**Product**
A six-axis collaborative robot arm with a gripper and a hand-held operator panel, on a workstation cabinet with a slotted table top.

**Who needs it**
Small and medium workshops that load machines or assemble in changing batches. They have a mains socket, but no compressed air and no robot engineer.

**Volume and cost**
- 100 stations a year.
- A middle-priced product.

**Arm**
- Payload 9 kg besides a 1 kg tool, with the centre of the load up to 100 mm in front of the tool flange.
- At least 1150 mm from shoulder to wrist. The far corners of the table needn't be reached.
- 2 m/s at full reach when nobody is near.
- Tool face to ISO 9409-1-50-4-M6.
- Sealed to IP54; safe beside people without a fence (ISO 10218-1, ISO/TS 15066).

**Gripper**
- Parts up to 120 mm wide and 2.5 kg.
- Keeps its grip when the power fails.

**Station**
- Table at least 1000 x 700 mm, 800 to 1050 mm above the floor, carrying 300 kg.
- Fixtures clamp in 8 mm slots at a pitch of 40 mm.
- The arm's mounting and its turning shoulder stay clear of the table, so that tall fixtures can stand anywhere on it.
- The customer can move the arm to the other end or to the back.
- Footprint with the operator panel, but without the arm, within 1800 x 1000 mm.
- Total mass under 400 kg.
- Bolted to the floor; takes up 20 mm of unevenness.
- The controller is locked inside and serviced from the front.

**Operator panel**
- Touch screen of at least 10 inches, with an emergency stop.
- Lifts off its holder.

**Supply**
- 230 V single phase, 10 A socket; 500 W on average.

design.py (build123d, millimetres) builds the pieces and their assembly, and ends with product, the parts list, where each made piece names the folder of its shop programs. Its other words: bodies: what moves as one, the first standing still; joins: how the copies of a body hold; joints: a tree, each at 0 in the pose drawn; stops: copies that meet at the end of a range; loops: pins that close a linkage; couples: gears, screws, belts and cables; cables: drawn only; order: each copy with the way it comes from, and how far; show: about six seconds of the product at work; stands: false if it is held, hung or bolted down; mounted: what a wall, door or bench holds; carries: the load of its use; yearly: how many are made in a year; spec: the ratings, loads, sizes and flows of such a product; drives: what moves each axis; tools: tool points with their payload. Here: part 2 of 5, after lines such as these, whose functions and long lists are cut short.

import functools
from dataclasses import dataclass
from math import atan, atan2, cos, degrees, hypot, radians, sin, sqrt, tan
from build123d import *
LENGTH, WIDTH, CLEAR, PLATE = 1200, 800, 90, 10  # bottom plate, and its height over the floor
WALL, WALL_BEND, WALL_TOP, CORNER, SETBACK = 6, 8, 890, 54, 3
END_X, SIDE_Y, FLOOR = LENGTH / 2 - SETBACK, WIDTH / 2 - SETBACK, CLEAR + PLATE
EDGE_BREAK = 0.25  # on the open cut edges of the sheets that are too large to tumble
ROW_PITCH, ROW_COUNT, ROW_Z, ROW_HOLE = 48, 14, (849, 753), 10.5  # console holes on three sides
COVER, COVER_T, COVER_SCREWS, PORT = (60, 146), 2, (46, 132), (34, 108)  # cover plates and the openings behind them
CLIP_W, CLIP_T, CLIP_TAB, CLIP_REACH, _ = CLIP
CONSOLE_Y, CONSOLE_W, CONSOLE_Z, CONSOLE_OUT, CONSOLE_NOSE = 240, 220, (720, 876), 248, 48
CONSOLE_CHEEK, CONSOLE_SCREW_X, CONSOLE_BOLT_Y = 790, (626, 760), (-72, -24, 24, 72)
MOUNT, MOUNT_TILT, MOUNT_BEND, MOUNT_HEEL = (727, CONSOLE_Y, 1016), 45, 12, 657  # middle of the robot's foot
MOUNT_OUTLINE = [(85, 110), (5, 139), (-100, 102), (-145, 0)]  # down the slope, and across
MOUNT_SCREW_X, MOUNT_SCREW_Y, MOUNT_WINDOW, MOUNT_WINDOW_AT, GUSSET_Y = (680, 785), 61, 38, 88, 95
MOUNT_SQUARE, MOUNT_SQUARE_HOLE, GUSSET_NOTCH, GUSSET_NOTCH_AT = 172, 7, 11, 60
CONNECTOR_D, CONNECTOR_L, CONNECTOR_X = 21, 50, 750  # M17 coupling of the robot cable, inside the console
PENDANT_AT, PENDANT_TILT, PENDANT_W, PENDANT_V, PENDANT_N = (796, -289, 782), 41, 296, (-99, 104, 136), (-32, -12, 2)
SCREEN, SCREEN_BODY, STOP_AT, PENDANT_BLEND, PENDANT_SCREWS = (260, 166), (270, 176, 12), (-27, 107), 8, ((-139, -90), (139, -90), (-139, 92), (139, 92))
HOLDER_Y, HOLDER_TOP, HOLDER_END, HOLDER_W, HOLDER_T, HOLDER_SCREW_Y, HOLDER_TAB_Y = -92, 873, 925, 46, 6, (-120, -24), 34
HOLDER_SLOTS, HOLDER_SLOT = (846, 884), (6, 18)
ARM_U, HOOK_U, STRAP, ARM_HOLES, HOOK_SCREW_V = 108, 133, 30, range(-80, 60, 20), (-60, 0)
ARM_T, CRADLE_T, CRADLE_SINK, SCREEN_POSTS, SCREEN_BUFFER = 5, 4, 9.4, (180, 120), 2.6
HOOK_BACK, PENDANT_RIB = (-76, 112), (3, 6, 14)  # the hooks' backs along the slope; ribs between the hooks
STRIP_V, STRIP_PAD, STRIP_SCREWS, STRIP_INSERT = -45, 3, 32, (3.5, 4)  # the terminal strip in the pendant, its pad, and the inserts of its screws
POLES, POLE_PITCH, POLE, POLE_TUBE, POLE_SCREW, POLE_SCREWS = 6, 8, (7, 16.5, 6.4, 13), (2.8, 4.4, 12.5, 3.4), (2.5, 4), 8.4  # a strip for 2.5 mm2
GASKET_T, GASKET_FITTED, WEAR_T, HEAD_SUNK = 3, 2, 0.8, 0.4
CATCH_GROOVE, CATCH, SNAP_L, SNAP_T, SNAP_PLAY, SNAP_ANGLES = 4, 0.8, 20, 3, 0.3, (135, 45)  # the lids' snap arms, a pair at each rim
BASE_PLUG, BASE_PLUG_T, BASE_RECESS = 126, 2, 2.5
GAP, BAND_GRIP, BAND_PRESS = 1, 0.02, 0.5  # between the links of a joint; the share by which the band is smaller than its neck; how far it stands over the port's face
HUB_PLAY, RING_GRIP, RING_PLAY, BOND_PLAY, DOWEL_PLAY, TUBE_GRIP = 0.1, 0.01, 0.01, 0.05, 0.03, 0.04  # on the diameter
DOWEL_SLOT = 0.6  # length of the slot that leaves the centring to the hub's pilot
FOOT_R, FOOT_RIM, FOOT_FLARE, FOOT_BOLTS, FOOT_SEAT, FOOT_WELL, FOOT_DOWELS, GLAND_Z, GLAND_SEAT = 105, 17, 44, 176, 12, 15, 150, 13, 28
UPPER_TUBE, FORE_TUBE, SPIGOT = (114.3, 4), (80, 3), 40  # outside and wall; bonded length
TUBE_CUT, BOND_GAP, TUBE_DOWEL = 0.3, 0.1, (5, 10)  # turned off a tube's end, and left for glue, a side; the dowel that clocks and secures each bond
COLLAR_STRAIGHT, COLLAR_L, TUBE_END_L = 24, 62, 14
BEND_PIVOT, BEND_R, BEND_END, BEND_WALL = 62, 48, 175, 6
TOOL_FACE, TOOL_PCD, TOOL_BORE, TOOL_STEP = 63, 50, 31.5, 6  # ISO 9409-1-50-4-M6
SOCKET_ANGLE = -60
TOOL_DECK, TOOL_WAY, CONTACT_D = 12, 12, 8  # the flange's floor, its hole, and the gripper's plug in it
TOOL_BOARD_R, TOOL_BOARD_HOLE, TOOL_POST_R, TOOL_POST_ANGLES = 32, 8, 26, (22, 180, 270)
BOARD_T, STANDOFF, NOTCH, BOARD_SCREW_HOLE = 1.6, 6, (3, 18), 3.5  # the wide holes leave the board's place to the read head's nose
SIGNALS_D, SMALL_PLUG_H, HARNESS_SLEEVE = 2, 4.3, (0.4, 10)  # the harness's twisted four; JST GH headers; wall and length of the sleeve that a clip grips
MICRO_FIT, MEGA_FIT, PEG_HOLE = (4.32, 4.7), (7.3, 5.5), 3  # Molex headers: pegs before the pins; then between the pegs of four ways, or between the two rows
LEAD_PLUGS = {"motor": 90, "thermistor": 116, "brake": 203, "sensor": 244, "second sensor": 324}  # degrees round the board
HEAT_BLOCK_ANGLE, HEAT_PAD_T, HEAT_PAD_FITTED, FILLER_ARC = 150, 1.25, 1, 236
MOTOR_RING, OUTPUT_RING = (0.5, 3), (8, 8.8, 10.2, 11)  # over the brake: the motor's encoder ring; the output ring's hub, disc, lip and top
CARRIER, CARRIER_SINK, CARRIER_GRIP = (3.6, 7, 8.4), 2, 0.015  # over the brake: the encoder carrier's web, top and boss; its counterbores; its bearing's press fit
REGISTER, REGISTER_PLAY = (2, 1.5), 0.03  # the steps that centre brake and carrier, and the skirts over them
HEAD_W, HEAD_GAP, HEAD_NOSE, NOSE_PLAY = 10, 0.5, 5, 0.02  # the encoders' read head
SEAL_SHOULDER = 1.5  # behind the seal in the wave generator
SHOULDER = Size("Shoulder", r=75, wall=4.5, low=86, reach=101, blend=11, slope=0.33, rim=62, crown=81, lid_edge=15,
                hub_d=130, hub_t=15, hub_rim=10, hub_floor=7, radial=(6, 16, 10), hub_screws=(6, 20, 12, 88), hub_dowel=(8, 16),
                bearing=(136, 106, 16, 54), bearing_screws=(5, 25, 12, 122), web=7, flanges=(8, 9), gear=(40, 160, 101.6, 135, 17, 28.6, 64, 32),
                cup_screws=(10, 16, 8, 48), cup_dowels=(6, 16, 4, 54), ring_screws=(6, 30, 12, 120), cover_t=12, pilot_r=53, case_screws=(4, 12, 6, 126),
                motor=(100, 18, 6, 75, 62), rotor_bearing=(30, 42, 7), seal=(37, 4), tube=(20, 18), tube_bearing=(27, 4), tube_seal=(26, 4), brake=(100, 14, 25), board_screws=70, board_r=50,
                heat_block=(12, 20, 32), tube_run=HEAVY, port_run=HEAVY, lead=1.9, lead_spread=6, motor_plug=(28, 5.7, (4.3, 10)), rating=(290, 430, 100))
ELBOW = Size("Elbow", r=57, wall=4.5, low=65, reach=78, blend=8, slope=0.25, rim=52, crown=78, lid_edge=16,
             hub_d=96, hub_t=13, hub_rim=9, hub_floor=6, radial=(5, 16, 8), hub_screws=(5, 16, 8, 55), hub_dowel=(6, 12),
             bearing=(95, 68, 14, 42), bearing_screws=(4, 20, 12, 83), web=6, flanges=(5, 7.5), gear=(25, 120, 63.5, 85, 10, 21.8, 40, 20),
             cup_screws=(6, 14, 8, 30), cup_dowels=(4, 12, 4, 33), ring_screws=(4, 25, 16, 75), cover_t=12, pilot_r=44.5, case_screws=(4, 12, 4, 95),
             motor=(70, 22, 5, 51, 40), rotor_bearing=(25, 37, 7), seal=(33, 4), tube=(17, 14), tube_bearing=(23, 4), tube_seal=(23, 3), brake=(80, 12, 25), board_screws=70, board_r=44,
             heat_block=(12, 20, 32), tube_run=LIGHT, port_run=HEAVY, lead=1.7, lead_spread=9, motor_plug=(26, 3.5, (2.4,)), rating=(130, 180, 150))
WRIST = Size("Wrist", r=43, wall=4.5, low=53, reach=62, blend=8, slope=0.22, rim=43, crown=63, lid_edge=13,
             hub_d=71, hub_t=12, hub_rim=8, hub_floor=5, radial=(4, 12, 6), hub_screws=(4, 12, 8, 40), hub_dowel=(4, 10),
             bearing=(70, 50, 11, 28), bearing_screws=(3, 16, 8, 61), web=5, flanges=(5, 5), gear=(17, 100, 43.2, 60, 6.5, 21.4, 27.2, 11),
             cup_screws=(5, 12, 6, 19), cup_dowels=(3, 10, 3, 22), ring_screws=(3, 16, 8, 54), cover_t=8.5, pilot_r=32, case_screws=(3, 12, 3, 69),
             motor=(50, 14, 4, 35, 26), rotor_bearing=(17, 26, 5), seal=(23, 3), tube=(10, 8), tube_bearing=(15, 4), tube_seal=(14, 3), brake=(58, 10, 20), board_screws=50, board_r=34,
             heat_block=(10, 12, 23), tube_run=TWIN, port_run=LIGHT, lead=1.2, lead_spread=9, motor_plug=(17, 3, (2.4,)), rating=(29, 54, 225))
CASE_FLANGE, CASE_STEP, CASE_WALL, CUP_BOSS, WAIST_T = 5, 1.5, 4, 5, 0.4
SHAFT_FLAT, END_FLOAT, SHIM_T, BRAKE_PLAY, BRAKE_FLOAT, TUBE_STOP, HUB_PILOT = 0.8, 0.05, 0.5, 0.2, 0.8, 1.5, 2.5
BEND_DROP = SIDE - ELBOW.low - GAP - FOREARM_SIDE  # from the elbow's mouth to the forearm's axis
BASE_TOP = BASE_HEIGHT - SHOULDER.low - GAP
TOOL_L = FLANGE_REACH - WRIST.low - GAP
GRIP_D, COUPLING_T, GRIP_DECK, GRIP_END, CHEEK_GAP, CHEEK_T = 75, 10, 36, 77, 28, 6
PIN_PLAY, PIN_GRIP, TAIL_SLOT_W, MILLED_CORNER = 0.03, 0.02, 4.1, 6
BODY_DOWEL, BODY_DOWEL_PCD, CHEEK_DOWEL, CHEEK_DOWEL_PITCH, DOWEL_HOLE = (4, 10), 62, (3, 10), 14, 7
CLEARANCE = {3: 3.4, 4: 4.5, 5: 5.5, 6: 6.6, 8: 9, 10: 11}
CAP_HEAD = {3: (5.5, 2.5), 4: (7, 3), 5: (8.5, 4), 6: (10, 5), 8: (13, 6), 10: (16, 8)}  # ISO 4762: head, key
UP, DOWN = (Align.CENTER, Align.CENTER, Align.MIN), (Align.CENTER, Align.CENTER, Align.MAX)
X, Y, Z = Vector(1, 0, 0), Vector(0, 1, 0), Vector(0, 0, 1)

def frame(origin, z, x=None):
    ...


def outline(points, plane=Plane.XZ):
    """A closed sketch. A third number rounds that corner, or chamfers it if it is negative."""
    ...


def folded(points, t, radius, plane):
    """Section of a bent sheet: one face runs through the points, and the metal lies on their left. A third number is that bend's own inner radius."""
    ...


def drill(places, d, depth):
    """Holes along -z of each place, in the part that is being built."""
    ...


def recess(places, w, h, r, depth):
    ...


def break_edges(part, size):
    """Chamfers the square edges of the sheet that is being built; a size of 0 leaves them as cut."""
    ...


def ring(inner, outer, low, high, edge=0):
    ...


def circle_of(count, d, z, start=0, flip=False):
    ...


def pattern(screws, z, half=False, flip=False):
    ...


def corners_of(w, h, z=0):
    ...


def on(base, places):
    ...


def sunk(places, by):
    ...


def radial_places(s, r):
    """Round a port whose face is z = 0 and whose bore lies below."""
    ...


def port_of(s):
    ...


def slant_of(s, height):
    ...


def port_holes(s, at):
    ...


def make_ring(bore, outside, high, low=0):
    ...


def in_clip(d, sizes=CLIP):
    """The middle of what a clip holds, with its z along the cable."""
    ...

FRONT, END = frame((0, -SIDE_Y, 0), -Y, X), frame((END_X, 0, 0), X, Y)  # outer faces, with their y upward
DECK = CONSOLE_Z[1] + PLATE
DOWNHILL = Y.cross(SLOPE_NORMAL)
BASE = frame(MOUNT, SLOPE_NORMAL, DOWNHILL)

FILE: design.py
CONSOLE_BOLTS = [END * Pos(CONSOLE_Y + y, z) for z in ROW_Z for y in CONSOLE_BOLT_Y]
CONSOLE_SCREWS = [frame((x, CONSOLE_Y + v * (CONSOLE_W / 2 - COVER_T), z), Y * v, X) for v in (-1, 1) for x in CONSOLE_SCREW_X for z in ROW_Z]
MOUNT_SCREWS = [Pos(x, CONSOLE_Y + v * MOUNT_SCREW_Y, DECK) for x in MOUNT_SCREW_X for v in (-1, 1)]
FOOT_HOLES, FOOT_PINS = circle_of(4, FOOT_BOLTS, 0, 45), circle_of(2, FOOT_DOWELS, 0, 90)
SQUARE_HOLES = on(BASE, corners_of(MOUNT_SQUARE, MOUNT_SQUARE))
CONNECTOR_CLIP = frame((CONNECTOR_X - CONNECTOR_L / 2, CONSOLE_Y + CLIP_REACH + CONNECTOR_D / 2, CONSOLE_Z[1]), -Z, Y)
CONNECTOR = CONNECTOR_CLIP * in_clip(CONNECTOR_D) * Pos(0, 0, CONNECTOR_L / 2)  # where plug and socket meet; the plug lies toward the nose


ROW_MID = sum(ROW_Z) / 2
CONSOLE_ANGLES = [Pos(0, CONSOLE_Y, ROW_MID) * Rot(turn, 0, 0) for turn in (0, 180)]
ANGLE_SCREWS = [CONSOLE_ANGLES[0].inverse() * at for at in CONSOLE_SCREWS[4:]]


def make_console_angle():
    """Half of the console's frame; the other half is the same piece upside down."""
    w = CONSOLE_W / 2 - COVER_T
    with BuildPart() as angle:
        extrude(folded([(CONSOLE_CHEEK, w), (END_X, w), (END_X, 1)], WALL, WALL_BEND, Plane.XY), amount=CONSOLE_Z[1] - ROW_MID, both=True)
        drill([frame((END_X + WALL, y, z - ROW_MID), X) for y in CONSOLE_BOLT_Y[2:] for z in ROW_Z], CLEARANCE[10], WALL)
        drill(ANGLE_SCREWS, 5, WALL)
    return angle.part


def make_backing_strip():
    with BuildPart() as strip:
        with BuildSketch():
            RectangleRounded(4 * ROW_PITCH, 32, 3)
        extrude(amount=PLATE)
        drill([Pos(y, 0, PLATE) for y in CONSOLE_BOLT_Y], 10, PLATE)
    return strip.part


def make_console_top():
    nose, w = LENGTH / 2 + CONSOLE_OUT, CONSOLE_W / 2 + 5
    with BuildPart() as plate:
        extrude(outline([(END_X, CONSOLE_Y - w), (nose, CONSOLE_Y - w, CONSOLE_NOSE + 5), (nose, CONSOLE_Y + w, CONSOLE_NOSE + 5), (END_X, CONSOLE_Y + w)], Plane.XY.offset(CONSOLE_Z[1])), amount=PLATE)
        drill(MOUNT_SCREWS, 10, PLATE)
        drill([CONNECTOR_CLIP], 6, PLATE)
    return plate.part


def make_connector(plug):
    """Either half of the coupling, from the face where they meet."""
    r = CONNECTOR_D / 2
    with BuildPart() as half:
        if plug:
            revolve(outline([(0, 0), (8.5, 0), (8.5, -8), (r, -8, -0.5), (r, CONNECTOR_L - 12), (r - 2, CONNECTOR_L - 12), (r - 2, CONNECTOR_L, 2), (0, CONNECTOR_L)]), Axis.Z)
        else:
            revolve(outline([(0, 0), (8.5, 0, -0.5), (8.5, -10), (r, -10), (r, 12 - CONNECTOR_L), (r - 2, 12 - CONNECTOR_L), (r - 2, -CONNECTOR_L, 2), (0, -CONNECTOR_L)]), Axis.Z)
    return half.part


def make_console_cover():
    nose, w = LENGTH / 2 + CONSOLE_OUT - 5, CONSOLE_W / 2
    path = [(END_X + 1, CONSOLE_Y - w), (nose, CONSOLE_Y - w), (nose, CONSOLE_Y + w), (END_X + 1, CONSOLE_Y + w)]
    with BuildPart() as cover:
        extrude(folded(path, COVER_T, CONSOLE_NOSE - COVER_T, Plane.XY.offset(CONSOLE_Z[0])), amount=CONSOLE_Z[1] - CONSOLE_Z[0] - 0.5)
        drill(sunk(CONSOLE_SCREWS, -COVER_T), CLEARANCE[5], COVER_T)
        recess([frame((nose, CONSOLE_Y, CONSOLE_Z[1]), X, Y)], 40, 48, 8, COVER_T)  # way in for the robot cable and its plug
    return cover.part


def make_angle_bracket():
    toe = MOUNT[0] + (MOUNT[2] - DECK) / tan(radians(MOUNT_TILT))
    wing = MOUNT_OUTLINE[0][0]
    with BuildPart() as bracket:
        foot = Vector(MOUNT) + DOWNHILL * wing
        extrude(folded([(MOUNT_HEEL, DECK), (toe, DECK), (foot.X, foot.Z)], PLATE, MOUNT_BEND, Plane.XZ.offset(-CONSOLE_Y)), amount=CONSOLE_W / 2, both=True)
        edge = [MOUNT_OUTLINE[0], *((*p, 20) for p in MOUNT_OUTLINE[1:])]
        extrude(outline(edge + [(p[0], -p[1], *p[2:]) for p in edge[-2::-1]], Plane(BASE)), amount=-PLATE)
        drill(sunk(MOUNT_SCREWS, -PLATE), CLEARANCE[10], PLATE)
        drill([BASE * Pos(MOUNT_WINDOW_AT, v * MOUNT_SCREW_Y) for v in (-1, 1)], MOUNT_WINDOW - 8, PLATE)
        recess([BASE * Rot(0, 0, 45 + 90 * k) * Pos(FOOT_BOLTS / 2 - 15, 0) for k in range(4)], 40, CLEARANCE[8] + 1, 4.9, PLATE)
        drill(on(BASE, FOOT_PINS), 8 - PIN_GRIP, PLATE)
        drill(on(BASE, [Pos(0, 0), *circle_of(2, 130, 0), *circle_of(2, 180, 0)]), 10, PLATE)  # for other arms
        drill(SQUARE_HOLES, MOUNT_SQUARE_HOLE, PLATE)
    return bracket.part


def make_gusset():
    """Flat, as it stands on the bracket's heel."""
    under = MOUNT[2] - DECK - PLATE - PLATE / cos(radians(MOUNT_TILT)) + (MOUNT[0] - MOUNT_HEEL) * tan(radians(MOUNT_TILT))
    length = 143
    with BuildPart() as gusset:
        extrude(outline([(0, 0), (length, 0), (length, under - length * tan(radians(MOUNT_TILT))), (0, under)], Plane.XY), amount=PLATE)
        drill([Pos(GUSSET_NOTCH_AT, under - GUSSET_NOTCH_AT * tan(radians(MOUNT_TILT)), PLATE)], 2 * GUSSET_NOTCH, PLATE)
    return gusset.part


# ---------------------------------------------------------------- pendant and its holder: across, up the slope, out of the screen
PENDANT = Pos(*PENDANT_AT) * Rot(PENDANT_TILT, 0, 0)
STRAP_N = PENDANT_N[0] - CRADLE_T
HOLDER_HOLES = [END * Pos(y, ROW_Z[0]) for y in HOLDER_SCREW_Y]
ARM_SCREWS = [Pos(PENDANT_AT[0] + u * ARM_U, HOLDER_Y + dy, HOLDER_TOP) for u in (-1, 1) for dy in (-2, 10)]
ARM_ROW = [PENDANT * Pos(0, v, STRAP_N) for v in ARM_HOLES]
TAB_HOLES = [frame((END_X + out, HOLDER_TAB_Y - HOLDER_T, ROW_Z[0] - 1), -Y, X) for out in (26, 72)]


def make_holder_rail(edge=EDGE_BREAK):
    low, front, back = ROW_Z[0] - 13, HOLDER_Y - HOLDER_W / 2, HOLDER_Y + HOLDER_W / 2
    t = HOLDER_T
    with BuildPart() as rail:
        extrude(folded([(HOLDER_END, HOLDER_TOP), (END_X, HOLDER_TOP), (END_X, low)], t, t, Plane.XZ.offset(-back)), amount=back - front)
        extrude(folded([(END_X + 86, HOLDER_TAB_Y), (END_X, HOLDER_TAB_Y), (END_X, HOLDER_SCREW_Y[0] - 14)], t, t, Plane.XY.offset(low)), amount=HOLDER_TOP - 2 * t - 1 - low)
        fillet(rail.edges().filter_by(Axis.Z).group_by(Axis.X)[-1], 5)
        recess([Pos(x, HOLDER_Y, HOLDER_TOP) for x in HOLDER_SLOTS], *HOLDER_SLOT, 2.9, t)
        break_edges(rail, edge)
        drill(sunk(HOLDER_HOLES, -t), CLEARANCE[8], t)
        drill(ARM_SCREWS + TAB_HOLES, 5, t)
    return rail.part


def make_holder_arm():
    """About the pendant's middle."""
    low = (PENDANT * Pos(0, PENDANT_V[0] + 4, STRAP_N)).position
    top = HOLDER_TOP + ARM_T
    knee = low.Y + (top - low.Z) / tan(radians(PENDANT_TILT))
    with BuildPart() as arm:
        extrude(folded([(HOLDER_Y + STRAP / 2 + 4, top), (knee, top), (low.Y, low.Z)], ARM_T, ARM_T, Plane.YZ.offset(PENDANT_AT[0])), amount=STRAP / 2, both=True)
        drill([Pos(PENDANT_AT[0], at.position.Y, top) for at in ARM_SCREWS[:2]], CLEARANCE[5], ARM_T)
        drill(ARM_ROW, 4, ARM_T)
    return arm.part


def hook_holes(side):
    return [Pos(side * ARM_U, v, PENDANT_N[0]) for v in HOOK_SCREW_V]


def make_holder_hook(side):
    sill, lip = PENDANT_V[0], PENDANT_N[2] + 10
    with BuildPart() as hook:
        extrude(folded([(sill + 24, lip), (sill, lip), (sill, PENDANT_N[0]), (40, PENDANT_N[0])][::-1], CRADLE_T, CRADLE_T, Plane.YZ.offset(side * HOOK_U)), amount=STRAP / 2, both=True)
        with Locations((side * ARM_U, sum(HOOK_BACK) / 2, STRAP_N)):
            Box(STRAP, HOOK_BACK[1] - HOOK_BACK[0], CRADLE_T, align=UP)
        with Locations(*hook_holes(side)):
            CounterSinkHole(CLEARANCE[4] / 2, CRADLE_SINK / 2, CRADLE_T, 90)
    return hook.part


def pendant_outline(inset, n):
    w, (low, side, top) = PENDANT_W / 2 - inset, PENDANT_V
    return outline([(-w, low + inset, 12 - inset), (w, low + inset, 12 - inset), (w, side - inset, 18 - inset), (0, top + 8 - inset, 420), (-w, side - inset, 18 - inset)], Plane.XY.offset(n))


def make_pendant_front():
    back, seam, face = PENDANT_N
    with BuildPart() as shell:
        extrude(pendant_outline(0, seam), amount=face - seam)
        fillet(shell.edges().group_by(Axis.Z)[-1], PENDANT_BLEND)
        extrude(pendant_outline(3, seam), amount=-seam - 1, mode=Mode.SUBTRACT)
        fillet(shell.edges(Select.LAST).group_by(Axis.Z)[-1], PENDANT_BLEND - 3)
        with Locations(*((*p, seam) for p in PENDANT_SCREWS)):
            Cylinder(3.8, -seam - 0.5, align=UP)
        recess([Pos(0, 0, 0)], SCREEN_BODY[0] + 0.4, SCREEN_BODY[1] + 0.4, 6, -seam)
        recess([Pos(0, 0, face)], *SCREEN, 2, face)
        drill([Pos(*STOP_AT, face)], 22.4, 4)
        drill([Pos(*p, seam) * Rot(180, 0, 0) for p in PENDANT_SCREWS], 2.3, 10)
    return shell.part


PENDANT_GLAND = frame((0, PENDANT_V[0], PENDANT_N[0] + 11), -Y, X)
STRIP = Pos(0, STRIP_V, PENDANT_N[0] + 3 + STRIP_PAD)
STRIP_HOLES = [Pos(u * STRIP_SCREWS / 2, 0) for u in (-1, 1)]
POLE_X = [(k - (POLES - 1) / 2) * POLE_PITCH for k in range(POLES)]
POLE_CLAMPS = [Pos(x, v * POLE_SCREWS / 2) for x in POLE_X for v in (-1, 1)]


def make_pendant_back():
    back, seam, face = PENDANT_N
    with BuildPart() as shell:
        extrude(pendant_outline(0, back), amount=seam - back)
        fillet(shell.edges().group_by(Axis.Z)[0], 4)
        extrude(pendant_outline(3, back + 3), amount=seam - back, mode=Mode.SUBTRACT)
        with Locations(*((*p, back + 2) for p in PENDANT_SCREWS)):
            Cylinder(5, seam - back - 2, align=UP)
        with Locations(*corners_of(*SCREEN_POSTS, back + 2)):  # posts, whose buffers press the screen into its frame
            Cylinder(6, seam - back - 2 - SCREEN_BUFFER, align=UP)
        with Locations(*((u * (HOOK_U - STRAP / 2 - 1 - PENDANT_RIB[0] / 2), PENDANT_V[0] + 1, back + 5) for u in (-1, 1))):  # ribs that keep it between the hooks
            Box(PENDANT_RIB[0], PENDANT_RIB[1] + 1, PENDANT_RIB[2], align=(Align.CENTER, Align.MAX, Align.MIN))
        with Locations(STRIP):  # pad of the terminal strip
            Box(POLES * POLE_PITCH, POLE_PITCH, STRIP_PAD + 1, align=DOWN)
        drill(on(STRIP, STRIP_HOLES), STRIP_INSERT[0], STRIP_INSERT[1] + 0.5)
        drill([Pos(*p, seam) for p in PENDANT_SCREWS], 3.2, seam - back)
        drill([Pos(*p, seam - 4) for p in PENDANT_SCREWS], 6.4, seam - back)
        drill([PENDANT_GLAND], 12, 4)
    return shell.part


def pole_ways(length):
    return [frame((x, length / 2, POLE_TUBE[3]), Y) for x in POLE_X]


def make_strip_housing():
    width, length, shoulder, high = POLE
    with BuildPart() as housing:
        Box(POLES * POLE_PITCH - 3, 5.1, 2.5, align=UP)
        with Locations(*((x, 0) for x in POLE_X)):
            Box(width, length, shoulder, align=UP)
        with Locations(*POLE_CLAMPS):
            Cylinder(POLE_SCREW[1] / 2 + 1.05, high, align=UP)
        drill([Pos(x + POLE_PITCH / 2, 0, high) for x in POLE_X[:-1]], 2.7, high)
        drill(pole_ways(length), POLE_TUBE[1] + 0.06, length)
        drill(sunk(POLE_CLAMPS, -high), POLE_SCREW[1] + 0.5, high - POLE_TUBE[3] - 1)
    return housing.part


def make_strip_poles():
    """The brass tubes, drawn in one with their screws"""
    bore, outside, length, middle = POLE_TUBE
    with BuildPart() as poles:
        with Locations(*pole_ways(length)):
            Cylinder(outside / 2, length, align=DOWN)
        with Locations(*sunk(POLE_CLAMPS, 1.5 - POLE[3])):
            Cylinder(POLE_SCREW[0] / 2, POLE[3] - 1.5 - middle, align=DOWN)
            Cylinder(POLE_SCREW[1] / 2, 1.75, align=DOWN)
        drill(pole_ways(length), bore, length)
    return poles.part


def make_screen():
    with BuildPart() as screen:
        with BuildSketch():
            RectangleRounded(*SCREEN_BODY[:2], 6)
        extrude(amount=-SCREEN_BODY[2])
    return screen.part


def make_stop_button():
    with BuildPart() as button:
        revolve(outline([(0, -24), (11, -24), (11, 0), (14, 0), (14, 4), (10, 4), (10, 7), (16, 7), (16, 15, 3), (0, 16)]), Axis.Z)
    return button.part


def make_tapping_screw():
    with BuildPart() as screw:
        revolve(outline([(0, -13), (1.45, -13, -0.8), (1.45, 0), (2.8, 0), (2.8, 2.4, 1.2), (0, 2.4)]), Axis.Z)
    return screw.part


# ---------------------------------------------------------------- joint module
def barrel_and_port(s, low, high, reach):
    """The outer body of a housing: a barrel with its side port blended in."""
    with BuildPart() as body:
        with Locations((0, 0, low)):
            Cylinder(s.r, high - low, align=UP, rotation=(0, 0, 180))
        with Locations(frame((0, 0, s.low), X, Z)):
            Cylinder(s.neck, reach, align=UP)
        fillet([e for e in body.edges() if e.geom_type not in (GeomType.CIRCLE, GeomType.LINE)], s.blend)
    return body.part


def housing_bore(s):
    """Bearing seat, web, motor room and the grooves for the lid's catches."""
    seat, web, top = s.bearing[0] / 2, s.bearing[1] / 2 + 1, s.low + 2 * s.r
    grooves = [p for z in s.z_catches for p in ((s.bore_r, z - CATCH_GROOVE), (s.bore_r + 1, z - CATCH_GROOVE), (s.bore_r + 1, z), (s.bore_r, z))]
    return [(seat + 0.5, 0), (seat, 0.5), (seat, s.bearing[2]), (web, s.bearing[2]), (web, s.z_web), (s.bore_r, s.z_web), *grooves, (s.bore_r, top)]


def port_bore(s):
    r = s.hub_d / 2
    return [(r + 0.5, 0), (r, -0.5), (r, -s.hub_t)]


def make_housing(s):
    top = s.low + 2 * s.r
    with BuildPart() as housing:
        add(barrel_and_port(s, 0, top, s.reach))
        split(bisect_by=Plane(slant_of(s, s.rim)), keep=Keep.BOTTOM)
        revolve(outline([(0, 0), *housing_bore(s), (0, top)], Plane.XZ.rotated((0, 0, 180))), Axis.Z, mode=Mode.SUBTRACT)
        revolve(port_of(s) * outline([(0, 0), *port_bore(s), (s.core_r, -s.hub_t), (s.core_r, -s.reach), (0, -s.reach)]), Axis((0, 0, s.low), X), mode=Mode.SUBTRACT)
        port_holes(s, port_of(s))
        drill(pattern(s.bearing_screws, s.z_web), CLEARANCE[s.bearing_screws[0]], s.web)
    return housing.part


def lid_body(s, inset):
    with BuildPart() as body:
        Cylinder(s.r - inset, s.low + 2 * s.r, align=UP)
        split(bisect_by=Plane(slant_of(s, s.crown - inset)), keep=Keep.BOTTOM)
        fillet(body.edges().filter_by(GeomType.ELLIPSE), s.lid_edge - inset)
    return body.part


def sector(section, middle, width):
    revolve(Rot(0, 0, middle - width / 2) * section, Axis.Z, width)


def make_lid(s):
    """Four snap arms of one free length hang from stiff skirts. They go in on 25 degrees and catch square; a blade through the gasket frees them."""
    skin, top = 2.5, s.low + 2 * s.r
    face, tip = s.bore_r - SNAP_PLAY, s.bore_r + CATCH
    back, catches = face - SNAP_T, [(side * angle, z) for angle, z in zip(SNAP_ANGLES, s.z_catches) for side in (-1, 1)]
    with BuildPart() as roots:
        for angle, z in catches:
            sector(ring(back + 1, s.r, z + SNAP_L + 1, top), angle, 32)
        add(lid_body(s, 1), mode=Mode.INTERSECT)
    with BuildPart() as arms:
        for angle, z in catches:
            sector(ring(back, face, z + SNAP_L, top), angle, 36)
            sector(outline([(back, z - 3.8), (face - 0.3, z - 3.8), (tip, z - 1), (tip, z), (face, z), (face, z + SNAP_L), (back, z + SNAP_L)]), angle, 24)
        add(lid_body(s, 1.5), mode=Mode.INTERSECT)
    with BuildPart() as lid:
        add(lid_body(s, 0))
        add(lid_body(s, skin), mode=Mode.SUBTRACT)
        add(roots.part)
        split(bisect_by=Plane(slant_of(s, s.rim) * Pos(0, 0, GASKET_FITTED)), keep=Keep.TOP)
        add(arms.part)
    return lid.part


def make_gasket(s):
    with BuildPart() as gasket:
        with BuildSketch():
            Ellipse((s.r - 0.2) * hypot(1, s.slope), s.r - 0.2)
            Ellipse((s.bore_r + 0.4) * hypot(1, s.slope), s.bore_r + 0.4, mode=Mode.SUBTRACT)
        extrude(amount=GASKET_T)
    return gasket.part


def make_band(s):
    return make_ring(2 * s.neck * (1 - BAND_GRIP), 2 * s.r, s.band_w + BAND_PRESS, -s.band_w)  # the bore as it is free, the outside as it is fitted


def make_wear_ring(s):
    return make_ring(s.hub_d + 0.3, 2 * s.r - 0.6, WEAR_T)


def hub_pin(s, z):
    return Pos(0, s.hub_screws[3] / 2, z)


def hub_clip(s):
    return frame((0, -s.hub_screws[3] / 2, -s.hub_floor), -Z, -Y)


def make_hub(s):
    r, face, pilot, bore = (s.hub_d - HUB_PLAY) / 2, -GAP - s.hub_t, s.bearing[3] / 2 - 0.01, s.tube[0] / 2
    land, room, mouth = s.bearing[1] / 2 - 1, s.hub_d / 2 - s.hub_rim, s.tube[1] / 2
    with BuildPart() as hub:
        revolve(outline([(mouth, s.tube_z[0]), (mouth, -s.hub_floor, 1), (room, -s.hub_floor, 1), (room, face, -0.3), (r, face, -0.5), (r, -0.4), (land, -0.4), (land, 0), (pilot, 0), (pilot, HUB_PILOT, -0.4),
                         (bore, HUB_PILOT, -0.3), (bore, s.tube_z[0])]), Axis.Z)
        drill(pattern(s.hub_screws, 0, half=True), CLEARANCE[s.hub_screws[0]], s.hub_floor)
        drill([hub_pin(s, 0)], s.hub_dowel[0] - PIN_GRIP, s.hub_floor)
        drill([hub_clip(s)], 3, s.hub_floor)
        drill(on(Pos(0, 0, -GAP), radial_places(s, s.hub_d / 2)), s.radial[0], s.hub_rim + 1)
    return hub.part


def tube_rounds(s):
    """Diameter and ends of the cable tube's seat in the hub, and of its journal for seal, bearing and encoder ring."""
    return (s.tube[0] + TUBE_GRIP, s.tube_z[0], HUB_PILOT), (s.tube[0] - RING_PLAY, HUB_PILOT, s.tube_z[1])


def make_cable_tube(s):
    """Shaft of the output's encoder: pressed into the hub, and carried at its far end by a ball bearing."""
    (seat, low, middle), (journal, _, high), bore = *tube_rounds(s), s.tube[1] / 2
    with BuildPart() as tube:
        revolve(outline([(bore, low), (seat / 2, low, -0.3), (seat / 2, middle), (journal / 2, middle), (journal / 2, high, -0.3), (bore, high)]), Axis.Z)
    return tube.part


def cup_pins(s, z):
    """Between the flexspline's screws, whose heads keep them in."""
    return circle_of(*s.cup_dowels[2:], z, 180 / s.cup_screws[2])


def make_roller_outer(s):
    od, inner, width, _ = s.bearing
    m, mid, groove = s.bearing_screws[0], width / 2, width / 6
    with BuildPart() as race:
        revolve(outline([(inner / 2 + 0.15, 0.5), (od / 2, 0.5, -0.3), (od / 2, width, -0.5), (inner / 2 + 0.15, width), (inner / 2 + 0.15, mid + groove), (inner / 2 + groove, mid), (inner / 2 + 0.15, mid - groove)]), Axis.Z)
        drill(pattern(s.bearing_screws, 0, flip=True), CLEARANCE[m], width)
        drill(pattern(s.bearing_screws, 0, flip=True), CAP_HEAD[m][0] + 0.5, m + 0.8)
    return race.part


def make_roller_inner(s):
    """A rim centres the flexspline, and a radial slot takes the hub's dowel; the rollers are drawn as one ring"""
    _, inner, width, pilot = s.bearing
    mid, groove, bore = width / 2, width / 6 - 0.2, s.tube[0] / 2 + 0.5
    with BuildPart() as race:
        revolve(outline([(bore, 3), (pilot / 2, 3), (pilot / 2, 0), (inner / 2, 0), (inner / 2, mid - groove), (inner / 2 + groove, mid), (inner / 2, mid + groove), (inner / 2, width), (bore, width)]), Axis.Z)
        revolve(ring(s.gear[6] / 2 + 0.01, s.gear[6] / 2 + 2.5, width, width + 1), Axis.Z)
        drill(pattern(s.hub_screws, width, half=True), s.hub_screws[0], width)
        with BuildSketch(Plane(hub_pin(s, 0))):
            SlotCenterToCenter(DOWEL_SLOT, s.hub_dowel[0] + DOWEL_PLAY, rotation=90)
        extrude(amount=width, mode=Mode.SUBTRACT)
        drill(pattern(s.cup_screws, width), s.cup_screws[0], width - 3)
        drill(cup_pins(s, width), s.cup_dowels[0] - PIN_GRIP, s.cup_dowels[1] - CUP_BOSS + 1)
    return race.part


def make_torque_sensor(s):
    """Two stiff flanges, on the housing's web and under the circular spline; the gauges sit on the thin waist between them."""
    (bore, out), (low, high), spigot, seat = s.sensor_r, s.waist, s.bearing[1] / 2 + 0.99, s.gear[3] / 2
    with BuildPart() as sensor:
        revolve(outline([(bore, s.z_web - 3), (spigot, s.z_web - 3, -0.3), (spigot, s.z_web), (out, s.z_web), (out, low), (bore + WAIST_T, low, 0.8), (bore + WAIST_T, high, 0.8), (out, high),
                         (out, s.z_ring + 2), (seat, s.z_ring + 2), (seat, s.z_ring), (bore, s.z_ring)]), Axis.Z)
        drill(pattern(s.bearing_screws, s.z_web, flip=True), s.bearing_screws[0], s.flanges[0])
        drill(pattern(s.ring_screws, s.z_ring, half=True), s.ring_screws[0], s.flanges[1])
    return sensor.part


def make_circular_spline(s):
    with BuildPart() as spline:
        revolve(ring(s.gear[2] / 2 + 0.15, s.gear[3] / 2, s.z_ring, s.z_cover, 0.3), Axis.Z)
        drill(pattern(s.ring_screws, s.z_cover, half=True), CLEARANCE[s.ring_screws[0]], s.gear[4])
    return spline.part


def make_flexspline(s):
    r, boss, foot, bore = s.gear[2] / 2, s.gear[6] / 2, s.bearing[2], s.gear[7] / 2
    with BuildPart() as cup:
        revolve(outline([(bore, foot), (boss, foot), (boss, foot + 1.5), (r, foot + 1.5, 1.6), (r, s.z_cover - 0.6), (r - 0.6, s.z_cover - 0.6), (r - 0.6, foot + 2.1, 1), (boss, foot + 2.1), (boss, foot + CUP_BOSS), (bore, foot + CUP_BOSS)]), Axis.Z)
        drill(pattern(s.cup_screws, foot + CUP_BOSS), s.cup_screws[0] + 0.5, CUP_BOSS)
        drill(cup_pins(s, foot + CUP_BOSS), s.cup_dowels[0] + DOWEL_PLAY, CUP_BOSS)
    return cup.part


def flat_of(s, low, high, play, mode):
    """What lies beyond the flat of a journal: cut from the rotor shaft, left in the bores that it drives."""
    with BuildSketch(Plane.XY.offset(low)) as segment:
        Circle(s.journal / 2 + 0.3)
        with Locations((s.journal / 2 - SHAFT_FLAT + play, 0)):
            Rectangle(s.journal, s.journal, align=(Align.MIN, Align.CENTER), mode=Mode.INTERSECT)
    extrude(segment.sketch, amount=high - low, mode=mode)


def tube_seal_z(s):
    return s.z_ring - SEAL_SHOULDER - s.tube_seal[1]


def make_wave_generator(s):
    """With a D bore for the hollow shaft, and a collar for the seal on the cable tube; the oval cam and its thin ball bearing are drawn round"""
    r, low, high = s.gear[2] / 2 - 0.7, s.z_ring, s.z_cover - 0.6
    race, collar, seat, mouth = 0.75 * r, s.journal / 2 + 3, s.tube_seal[0] / 2, tube_seal_z(s) - 0.5
    with BuildPart() as cam:
        revolve(outline([(s.journal / 2, low), (s.shaft_bore / 2, low), (s.shaft_bore / 2, low - SEAL_SHOULDER), (seat, low - SEAL_SHOULDER), (seat, mouth, -0.4), (collar, mouth), (collar, low),
                         (race, low), (race, low + 1), (r - 1.2, low + 1), (r - 1.2, low), (r, low), (r, high), (r - 1.2, high), (r - 1.2, high - 1), (race, high - 1), (race, high), (s.journal / 2, high)]), Axis.Z)
        flat_of(s, low, high, BOND_PLAY, Mode.ADD)
    return cam.part


def make_gear_cover(s):
    seat, width = (s.rotor_bearing[1] + RING_PLAY) / 2, s.rotor_bearing[2]
    seal, rim, m = s.seal[0] / 2, s.gear[3] / 2 + 0.01, s.ring_screws[0]
    with BuildPart() as cover:
        revolve(outline([(seal, s.z_cover, -0.3), (rim, s.z_cover), (rim, s.z_cover - 2, -0.4), (s.cover_r, s.z_cover - 2, -0.4), (s.cover_r, s.z_case - CASE_STEP), (s.pilot_r - 0.01, s.z_case - CASE_STEP),
                         (s.pilot_r - 0.01, s.z_case, -0.4), (seat, s.z_case, -0.4), (seat, s.z_case - width), (seal, s.z_case - width)]), Axis.Z)
        drill(pattern(s.ring_screws, s.z_case, half=True), CLEARANCE[m], s.cover_t)
        drill(pattern(s.ring_screws, s.z_case, half=True), CAP_HEAD[m][0] + 0.5, s.z_case - s.z_heads)
        drill(pattern(s.case_screws, s.z_case, half=True), s.case_screws[0], s.cover_t + 2)
    return cover.part


def lead_holes(s):
    """For the leads of the three phases, one to each contact of the plug, and for the winding's thermistor."""
    count = 3 * len(s.motor_plug[2])
    angles = [LEAD_PLUGS["motor"] + (k - (count - 1) / 2) * s.lead_spread for k in range(count)] + [LEAD_PLUGS["thermistor"]]
    return [Rot(0, 0, angle) * frame((s.motor[0] / 2 + CASE_WALL, 0, s.z_wall - s.motor[2] / 2 - 0.6), X, Y) for angle in angles]


def make_stator_case(s):
    od, stack, register, step = s.motor[0] / 2, s.motor[1], s.register_r - REGISTER_PLAY / 2, s.z_brake - REGISTER[0]
    seat, foot, out = (s.rotor_bearing[1] + RING_PLAY) / 2, s.z_case - CASE_STEP, s.motor[0] / 2 + CASE_WALL
    with BuildPart() as case:
        revolve(outline([(s.pilot_r, foot, -0.3), (s.cover_r, foot), (s.cover_r, s.z_flange, -0.4), (out, s.z_flange, 1), (out, step, -0.3), (register, step), (register, s.z_brake, -0.3),
                         (seat - 2.5, s.z_brake), (seat - 2.5, s.z_brake - CASE_STEP), (seat, s.z_brake - CASE_STEP), (seat, s.z_wall, -0.4), (od - 1.5, s.z_wall, 1), (od - 1.5, s.z_stack + stack),
                         (od + 0.025, s.z_stack + stack), (od + 0.025, s.z_case + 0.2, -0.5), (s.pilot_r, s.z_case + 0.2)]), Axis.Z)
        drill(pattern(s.case_screws, s.z_flange, half=True), CLEARANCE[s.case_screws[0]], CASE_FLANGE)
        drill(circle_of(3, brake_circle(s), s.z_brake), 3, s.z_brake - s.z_wall + 0.5)
        drill(lead_holes(s), s.sleeve, CASE_WALL + 2.5)
    return case.part


def make_gap_filler(s):
    """Leads the heat of motor, brake and drive from stator case and gear cover into the barrel, past the torque sensor; it is too soft to carry torque."""
    with BuildPart() as filler:
        sector(ring(s.cover_r, s.bore_r, s.z_cover - 1.5, s.z_flange - 0.5), 180, FILLER_ARC)
    return filler.part


def brake_circle(s):
    return s.motor[0] - 10


def make_stator(s):
    od, stack, end, gap, _ = s.motor
    mean, deep = (od - 4 + gap + 1) / 4, (od - 4 - gap - 1) / 2
    with BuildPart() as stator:
        revolve(ring(gap / 2, od / 2, s.z_stack, s.z_stack + stack), Axis.Z)
        with BuildSketch(Plane.XY.offset(s.z_stack - end)):  # 18 coils
            with PolarLocations(mean - 0.2, 18):
                Rectangle(deep - 0.4, 0.16 * gap)
        extrude(amount=stack + 2 * end)
    return stator.part


def make_rotor(s):
    return make_ring(s.motor[4], s.motor[3] - 1.2, s.motor[1], s.z_stack)


def shaft_flats(s):
    return (s.z_ring, s.z_cover - 0.6), (s.z_brake - 0.5, s.z_rear + MOTOR_RING[0])


def shaft_rounds(s):
    """Diameter and ends of what is ground: seal track and front bearing seat, rear bearing seat, and the seat of the motor's encoder ring."""
    seat, (front, rear) = s.rotor_bearing[0] + RING_GRIP, shaft_flats(s)
    return (seat, front[1], s.z_case), (seat, s.z_wall, rear[0]), (s.journal - 2 - REGISTER_PLAY, rear[1], s.z_rear + MOTOR_RING[1])


def make_rotor_shaft(s, stock=0):
    """stock is what the lathe leaves a side for the grinder."""
    bore, end, rotor, top = s.shaft_bore / 2, (s.journal - BOND_PLAY) / 2, s.motor[4] / 2 - 0.015, s.z_stack + s.motor[1]
    (seat, front, _), (_, _, rear), (tail, step, tip) = ((d / 2 + stock, low, high) for d, low, high in shaft_rounds(s))
    shoulder = s.rotor_bearing[0] / 2 + 1.2
    with BuildPart() as shaft:
        revolve(outline([(bore, s.z_ring), (end, s.z_ring, -0.3), (end, front), (seat, front, -0.2 - stock), (seat, s.z_case), (shoulder, s.z_case), (shoulder, s.z_stack - 2), (rotor + 1.5, s.z_stack - 2),
                         (rotor + 1.5, s.z_stack), (rotor, s.z_stack), (rotor, top, -0.5), (shoulder, top), (shoulder, s.z_wall), (seat, s.z_wall), (seat, rear, -0.2 - stock), (end, rear), (end, step),
                         (tail, step), (tail, tip, -0.3 - stock), (bore, tip)]), Axis.Z)
        for low, high in shaft_flats(s):
            flat_of(s, low, high, 0, Mode.SUBTRACT)
    return shaft.part


def make_ball_ring(size, outer):
    """The balls are drawn as one ring with the inner race"""
    bore, od, width = size
    part, mid, ball = (bore + 0.32 * (od - bore)) / 2, width / 2, width / 4
    with BuildPart() as race:
        if outer:
            revolve(outline([(part + 0.15, 0), (od / 2, 0, -0.3), (od / 2, width, -0.3), (part + 0.15, width), (part + 0.15, mid + ball - 0.1), (part + ball + 0.05, mid, 1), (part + 0.15, mid - ball + 0.1)]), Axis.Z)
        else:
            revolve(outline([(bore / 2, 0), (part, 0), (part, mid - ball), (part + ball, mid, 1), (part, mid + ball), (part, width), (bore / 2, width)]), Axis.Z)
    return race.part


def tube_bearing_of(s):
    return s.tube[0], *s.tube_bearing


def make_shim(s):
    """Behind the rear bearing's outer ring: the wave generator's thrust ends on a shoulder either way."""
    return make_ring(s.rotor_bearing[1] - 5, s.rotor_bearing[1] - 0.2, SHIM_T)


def make_lip_seal(shaft, size):
    bore, seat, width = shaft / 2 + 0.01, size[0] / 2 + 0.04, size[1]
    wall = min(0.8, (seat - bore) / 3.5)
    with BuildPart() as seal:
        revolve(outline([(seat - wall, 0), (seat, 0), (seat, width), (bore + wall, width), (bore, 0.8), (bore + wall, 0.4), (bore + 1.6 * wall, width - 0.8), (seat - wall, width - 0.8)]), Axis.Z)
    return seal.part


def make_lead_sleeve(s):
    return make_ring(s.lead + 0.3, s.sleeve - BOND_PLAY, CASE_WALL + 2, -CASE_WALL - 1.5)


def make_harness_sleeve(s):
    return make_ring(s.tube_run.bundle, sleeved(s), HARNESS_SLEEVE[1], -HARNESS_SLEEVE[1] / 2)


def sleeved(s):
    return s.tube_run.bundle + 2 * HARNESS_SLEEVE[0]

def make_motor_encoder_ring(s):
    return make_ring(s.journal - 2, s.journal + 16, MOTOR_RING[1] - MOTOR_RING[0])


def make_output_encoder_ring(s):
    """Bonded on the cable tube; its lip stops on the tube's end."""
    (foot, disc, lip, top), bore = (s.z_rear + z for z in OUTPUT_RING), (s.tube[0] + NOSE_PLAY) / 2
    with BuildPart() as hub:
        revolve(outline([(bore, foot, -0.2), (bore + 0.8, foot), (bore + 0.8, disc), (s.ring_r, disc), (s.ring_r, top), (s.tube[1] / 2, top, 0.5), (s.tube[1] / 2, lip), (bore, lip)]), Axis.Z)
    return hub.part


def head_nose(s, z):
    return Pos(-sum(s.head_r) / 2, 0, z)


def make_encoder_read_head(s):
    """Its nose, in the carrier's reamed hole, sets the gap to the output's ring beside it, and reads the motor's ring below."""
    low = s.z_carrier + HEAD_GAP
    with BuildPart() as head:
        with Locations(head_nose(s, low)):
            Box(s.head_r[1] - s.head_r[0], HEAD_W, s.z_board - low, align=UP)
            Cylinder((HEAD_NOSE - NOSE_PLAY) / 2, low - s.z_rear - CARRIER[0], align=DOWN)
        chamfer(head.edges().group_by(Axis.Z)[0], 0.3)
    return head.part


def make_encoder_carrier(s):
    """Centred on the brake. It holds the cable tube's bearing and the read head, so that the encoder's gap lies within one piece, and carries the board."""
    web, top, boss = (s.z_rear + z for z in CARRIER)
    r, seat, room, skirt, lip = s.brake[0] / 2, (s.tube_bearing[0] - CARRIER_GRIP) / 2, s.journal / 2 + 9, s.z_rear - REGISTER[1], web + s.tube_bearing[1]
    with BuildPart() as carrier:
        revolve(outline([(seat - 1, boss), (seat + 2, boss, -0.3), (seat + 2, top), (r, top, -0.5), (r, skirt, -0.3), (s.register_r, skirt, -0.3), (s.register_r, s.z_rear), (room, s.z_rear, -0.3), (room, web),
                         (seat, web, -0.3), (seat, lip), (seat - 1, lip)]), Axis.Z)
        drill(circle_of(3, brake_circle(s), top), CLEARANCE[3], CARRIER[1])
        drill(circle_of(3, brake_circle(s), top), 6, CARRIER_SINK)
        drill(board_posts(s, top), 3, CARRIER[1])
        drill([head_nose(s, top)], HEAD_NOSE, CARRIER[1])
    return carrier.part


def board_posts(s, z):
    return circle_of(3, s.board_screws, z, 60)


def make_brake_body(s):
    """Its skirt centres it on the stator case, and a step on its back centres the encoder carrier."""
    r, bore, register, skirt, step = s.brake[0] / 2, s.journal / 2 + 3, s.register_r - REGISTER_PLAY / 2, s.z_brake - REGISTER[1], s.z_rear - REGISTER[0]
    disc, low, high = brake_circle(s) / 2 - 4, s.z_brake + 1.5 - BRAKE_PLAY, s.z_brake + 3.5 + BRAKE_PLAY
    with BuildPart() as body:
        revolve(outline([(bore, s.z_brake), (s.register_r, s.z_brake), (s.register_r, skirt, -0.3), (r, skirt), (r, step), (register, step), (register, s.z_rear, -0.3), (bore, s.z_rear),
                         (bore, high), (disc, high), (disc, low), (bore, low)]), Axis.Z)
        drill(circle_of(3, brake_circle(s), s.z_rear), CLEARANCE[3], s.brake[1])
    return body.part


def make_brake_disc(s):
    """Its hub slides on the flat, clear of the shaft's shoulder and of the motor's encoder ring, so that the disc floats to both friction faces, worn or new."""
    bore, disc, (low, high) = s.journal / 2, brake_circle(s) / 2 - 4.5, shaft_flats(s)[1]
    foot, top = low + BRAKE_FLOAT, high - BRAKE_FLOAT
    with BuildPart() as hub:
        revolve(outline([(bore, foot), (bore + 2, foot), (bore + 2, s.z_brake + 1.5), (disc, s.z_brake + 1.5), (disc, s.z_brake + 3.5), (bore + 2.5, s.z_brake + 3.5), (bore + 2.5, top), (bore, top)]), Axis.Z)
        flat_of(s, foot, top, BOND_PLAY, Mode.ADD)
    return hub.part


def make_standoff(length):
    with BuildPart() as standoff:
        with BuildSketch():
            RegularPolygon(2.75, 6, major_radius=False)
        extrude(amount=length)
        Cylinder(1.5, 6, align=DOWN)
        drill([Pos(0, 0, length)], 3, 5)
    return standoff.part


def plug_pegs(s):
    """Of the Molex headers: the motor's, and the wrist's toward the tube."""
    r, pitch, _ = s.motor_plug
    if s is SHOULDER:
        return [Pos(u * pitch, r + sum(MEGA_FIT)) for u in (-1, 1)]
    return [Pos(0, r + MICRO_FIT[0]), *(Pos(u * MICRO_FIT[1] / 2, s.tube_plugs[0][1] + MICRO_FIT[0]) for u in (-1, 1))] if s is WRIST else []


def make_drive_board(s):
    """What passes the cable tube passes the hole; the port's plugs pass the notch."""
    with BuildPart() as board:
        with BuildSketch():
            Circle(s.board_r)
            Circle(s.board_hole / 2, mode=Mode.SUBTRACT)
            with Locations((s.board_r - NOTCH[0], 0)):
                RectangleRounded(20, NOTCH[1], 1, align=(Align.MIN, Align.CENTER), mode=Mode.SUBTRACT)
        extrude(amount=BOARD_T)
        drill(board_posts(s, BOARD_T), BOARD_SCREW_HOLE, BOARD_T)
        if plug_pegs(s):
            drill(sunk(plug_pegs(s), -BOARD_T), PEG_HOLE, BOARD_T)
    return board.part


def make_board_grommet(s):
    """Slit. It grips the harness before its plugs, and keeps it off the turning tube and the board's edge."""
    grip, r = s.tube_run.bundle / 2, s.board_hole / 2
    with BuildPart() as grommet:
        revolve(outline([(grip, -1.2), (r + 1, -1.2), (r + 1, 0), (r, 0), (r, BOARD_T), (r + 0.8, BOARD_T), (r + 0.3, BOARD_T + 0.8), (r - 1, BOARD_T + 0.8), (grip, -0.6)]), Axis.Z)
    return grommet.part


def heat_block_at(s):
    return Rot(0, 0, HEAT_BLOCK_ANGLE) * Pos(s.heat_block[2], 0)


def make_heat_block(s, high=STANDOFF - HEAT_PAD_FITTED):
    """From the drive board's copper, through a soft pad, to the encoder carrier, and so to the brake and the stator case."""
    with BuildPart() as block:
        Box(*s.heat_block[:2], high, align=UP)
    return block.part


# ---------------------------------------------------------------- links
BASE_GLAND = frame((FOOT_R - 7, 0, GLAND_Z), X, Y)


def make_base():
    s = SHOULDER
    with BuildPart() as base:
        revolve(outline([(s.core_r, BASE_RECESS), (BASE_PLUG / 2, BASE_RECESS), (BASE_PLUG / 2, 0, -0.5), (FOOT_R, 0, -1), (FOOT_R, FOOT_RIM, 8), (s.r, FOOT_FLARE, 35), (s.r, BASE_TOP - s.band_w), (s.neck, BASE_TOP - s.band_w), (s.neck, BASE_TOP),
                         *((r, BASE_TOP + z) for r, z in port_bore(s)), (s.core_r, BASE_TOP - s.hub_t)]), Axis.Z)
        port_holes(s, Pos(0, 0, BASE_TOP))
        drill(sunk(FOOT_HOLES, -FOOT_SEAT), CLEARANCE[8], FOOT_SEAT)
        drill(sunk(FOOT_HOLES, -BASE_TOP), FOOT_WELL, BASE_TOP - FOOT_SEAT)
        drill([at * Rot(180, 0, 0) for at in FOOT_PINS], 8.1, 10)
        drill(sunk([BASE_GLAND], -8), GLAND_SEAT, 8)  # room for a socket of 19
        drill([BASE_GLAND], 16, 12)
        drill([BASE_GLAND], 14.5, FOOT_R - s.core_r)
    return base.part


def make_base_plug():
    return make_ring(0, BASE_PLUG - 0.6, BASE_PLUG_T)


def cross_hole(r, z, side):
    return frame((side * r, 0, z), X * side, Z)


def bond_r(tube):
    """A tube's bore where it is turned for a spigot."""
    return tube[0] / 2 - tube[1] + TUBE_CUT


def spigot_radii(s, tube):
    bond = bond_r(tube) - BOND_GAP
    return bond, min(bond - 3, s.hub_d / 2 - s.hub_rim)


def make_tube_end(s, tube, length, straight, side):
    """A spigot for a port, below z = 0; a flange that runs out into the tube; a bonded spigot in the tube."""
    r, room, out, (bond, bore) = (s.hub_d - HUB_PLAY) / 2, s.hub_d / 2 - s.hub_rim, tube[0] / 2, spigot_radii(s, tube)
    flare = [(s.r, straight, 5), (out, length - 14, 30)] if s.r - out > 5 else [(s.r, straight)] if abs(s.r - out) > 1 else []
    inside = [(bore, length - 18), (room, straight)] if room > bore else []
    with BuildPart() as end:
        revolve(outline([(room, 0.5 - s.hub_t, -0.5), (r, 0.5 - s.hub_t, -0.5), (r, 0), (s.r if flare else out, 0), *flare, (out, length), (bond, length), (bond, length + SPIGOT, -0.8), (bore, length + SPIGOT, -0.5), *inside]), Axis.Z)
        drill(radial_places(s, s.hub_d / 2), s.radial[0], s.hub_rim + 1)
        drill([cross_hole(bond, length + SPIGOT / 2, side)], TUBE_DOWEL[0] - PIN_GRIP, bond - bore + 1)
    return end.part


def make_upper_arm_collar():
    return make_tube_end(SHOULDER, UPPER_TUBE, COLLAR_L, COLLAR_STRAIGHT, 1)


def make_upper_arm_end():
    return make_tube_end(ELBOW, UPPER_TUBE, TUBE_END_L, 2, 1)


def make_forearm_end():
    return make_tube_end(WRIST, FORE_TUBE, TUBE_END_L, 2, -1)


def tube_holes(tube, length, side):
    return [cross_hole(tube[0] / 2, z, side) for z in (SPIGOT / 2, length - SPIGOT / 2)]


def make_tube(tube, length, side, socket=False):
    """Bored at both ends for spigots; or, with socket, turned outside at the far one."""
    out, bore, seat, near, far = tube[0] / 2, tube[0] / 2 - tube[1], bond_r(tube), SPIGOT + 1, length - SPIGOT - 1
    end = [(out, far), (out - TUBE_CUT, far + 1), (out - TUBE_CUT, length, -0.5), (bore, length)] if socket else [(out, length), (seat, length, -0.5), (seat, far + 1), (bore, far)]
    with BuildPart() as part:
        revolve(outline([(bore, near), (seat, near - 1), (seat, 0, -0.5), (out, 0), *end]), Axis.Z)
        drill(tube_holes(tube, length, side), TUBE_DOWEL[0] + DOWEL_PLAY, tube[1] + 1)
    return part.part


BEND_AXIS = frame((0, 0, -BEND_DROP), X, Z)  # the forearm's axis in the elbow bend, whose mouth is z = 0


def bend_body(radii, mouth, sleeve):
    """Circles of the given first, middle and last radius fanned about the inner corner, with a turned mouth and sleeve."""
    sections = []
    for k in range(5):
        ease = (1 - cos(radians(45 * k))) / 2
        r = (1 - ease) ** 2 * radii[0] + 2 * ease * (1 - ease) * radii[1] + ease ** 2 * radii[2]
        arm = BEND_PIVOT + (BEND_DROP - ELBOW.band_w - BEND_PIVOT) * ease
        sections.append(Pos(BEND_PIVOT, 0, -ELBOW.band_w) * Rot(0, -22.5 * k, 0) * Pos(-arm, 0, 0) * Face(Wire.make_circle(r)))
    with BuildPart() as body:
        loft(sections)
        revolve(outline([(0, -ELBOW.band_w), (radii[0], -ELBOW.band_w), *mouth]), Axis.Z)
        revolve(BEND_AXIS * outline([(0, BEND_PIVOT), (radii[2], BEND_PIVOT), *sleeve]), Axis((0, 0, -BEND_DROP), X))
    return body.part


BEND_OUTSIDE, BEND_INSIDE = (ELBOW.neck, ELBOW.neck - 2, BEND_R), (ELBOW.core_r, ELBOW.neck - BEND_WALL, BEND_R - BEND_WALL)
BEND_NOSE = [(BEND_R, BEND_END - 22, 60), (FORE_TUBE[0] / 2 + 2.5, BEND_END)]
BEND_THROAT = [(BEND_R - BEND_WALL, BEND_END - SPIGOT - 25), (FORE_TUBE[0] / 2 - FORE_TUBE[1], BEND_END - SPIGOT - 8)]
BEND_SOCKET, BEND_HOLE = FORE_TUBE[0] / 2 - TUBE_CUT + BOND_GAP, Pos(BEND_END - SPIGOT / 2, 0, BEND_R - BEND_DROP)


def make_elbow_bend():
    with BuildPart() as bend:
        add(bend_body(BEND_OUTSIDE, [(ELBOW.neck, 0), (0, 0)], [*BEND_NOSE, (0, BEND_END)]))
        add(bend_body(BEND_INSIDE, [(ELBOW.core_r, -ELBOW.hub_t), *port_bore(ELBOW)[::-1], (0, 0)],
                      [*BEND_THROAT, (BEND_THROAT[1][0], BEND_END - SPIGOT), (BEND_SOCKET, BEND_END - SPIGOT), (BEND_SOCKET, BEND_END), (0, BEND_END)]), mode=Mode.SUBTRACT)
        drill([BEND_HOLE], TUBE_DOWEL[0] - PIN_GRIP, BEND_R - BEND_SOCKET + 1)
        port_holes(ELBOW, Location())
    return bend.part


TOOL_HOLES, TOOL_PIN = circle_of(4, TOOL_PCD, -TOOL_L, 45, flip=True), circle_of(1, TOOL_PCD, -TOOL_L, flip=True)
TOOL_SOCKET = Rot(0, 0, SOCKET_ANGLE) * frame((WRIST.r - 1.5, 0, TOOL_STEP + 9 - TOOL_L), X, Z)
TOOL_POSTS = [Rot(0, 0, angle) * Pos(TOOL_POST_R, 0) for angle in TOOL_POST_ANGLES]
TOOL_FLOOR = Pos(0, 0, TOOL_DECK - TOOL_L)


def make_tool_flange():
    s, deck = WRIST, TOOL_DECK - TOOL_L
    with BuildPart() as flange:
        revolve(outline([*port_bore(s), (s.hub_d / 2 - 2, -s.hub_t), (s.hub_d / 2 - 2, deck, 1), (TOOL_WAY / 2, deck, -0.5), (TOOL_WAY / 2, 6 - TOOL_L), (TOOL_BORE / 2, 6 - TOOL_L), (TOOL_BORE / 2, -TOOL_L, -0.5), (TOOL_FACE / 2, -TOOL_L, -0.5),
                         (TOOL_FACE / 2, TOOL_STEP - TOOL_L), (s.r, TOOL_STEP - TOOL_L, 2), (s.r, -s.band_w), (s.neck, -s.band_w), (s.neck, 0)]), Axis.Z)
        port_holes(s, Location())
        drill(TOOL_HOLES, 6, 12)
        drill(TOOL_PIN, 6 - PIN_GRIP, 12)
        drill(on(TOOL_FLOOR, TOOL_POSTS), 3, 7)
        drill(on(TOOL_FLOOR, TOOL_POSTS), 2.5, 7.85)
        drill(sunk([TOOL_SOCKET], -2), 11, 2)
        drill([TOOL_SOCKET], 8, 9)
    return flange.part


def make_tool_board():
    with BuildPart() as board:
        revolve(ring(TOOL_BOARD_HOLE / 2, TOOL_BOARD_R, 0, BOARD_T), Axis.Z)
        drill(sunk(TOOL_POSTS, -BOARD_T), 3.2, BOARD_T)
    return board.part


def make_tool_contact():
    """Is bonded in the hole of the flange's floor, on which its collar stops."""
    r = (TOOL_WAY - BOND_PLAY) / 2
    with BuildPart() as socket:
        revolve(outline([(0, 1), (r + 1.5, 1), (r + 1.5, 0), (r, 0), (r, -6, -0.3), (CONTACT_D / 2 + 0.25, -6, -0.6), (CONTACT_D / 2 + 0.25, -1.5), (0, -1.5)]), Axis.Z)
    return socket.part


def make_tool_socket():
    with BuildPart() as socket:
        revolve(outline([(0, -7), (4, -7), (4, 0), (5, 0), (5, 1.4), (3, 1.4), (3, -2), (0, -2)]), Axis.Z)
    return socket.part


# ---------------------------------------------------------------- gripper; links and finger are those on +x, the links upright, the finger as it stands open
def pivot(point, y):
    return frame((point[0], y, point[1]), Y, X)


BODY_PINS = [Rot(0, 0, angle) * Pos(BODY_DOWEL_PCD / 2, 0, COUPLING_T) for angle in (90, 180)]
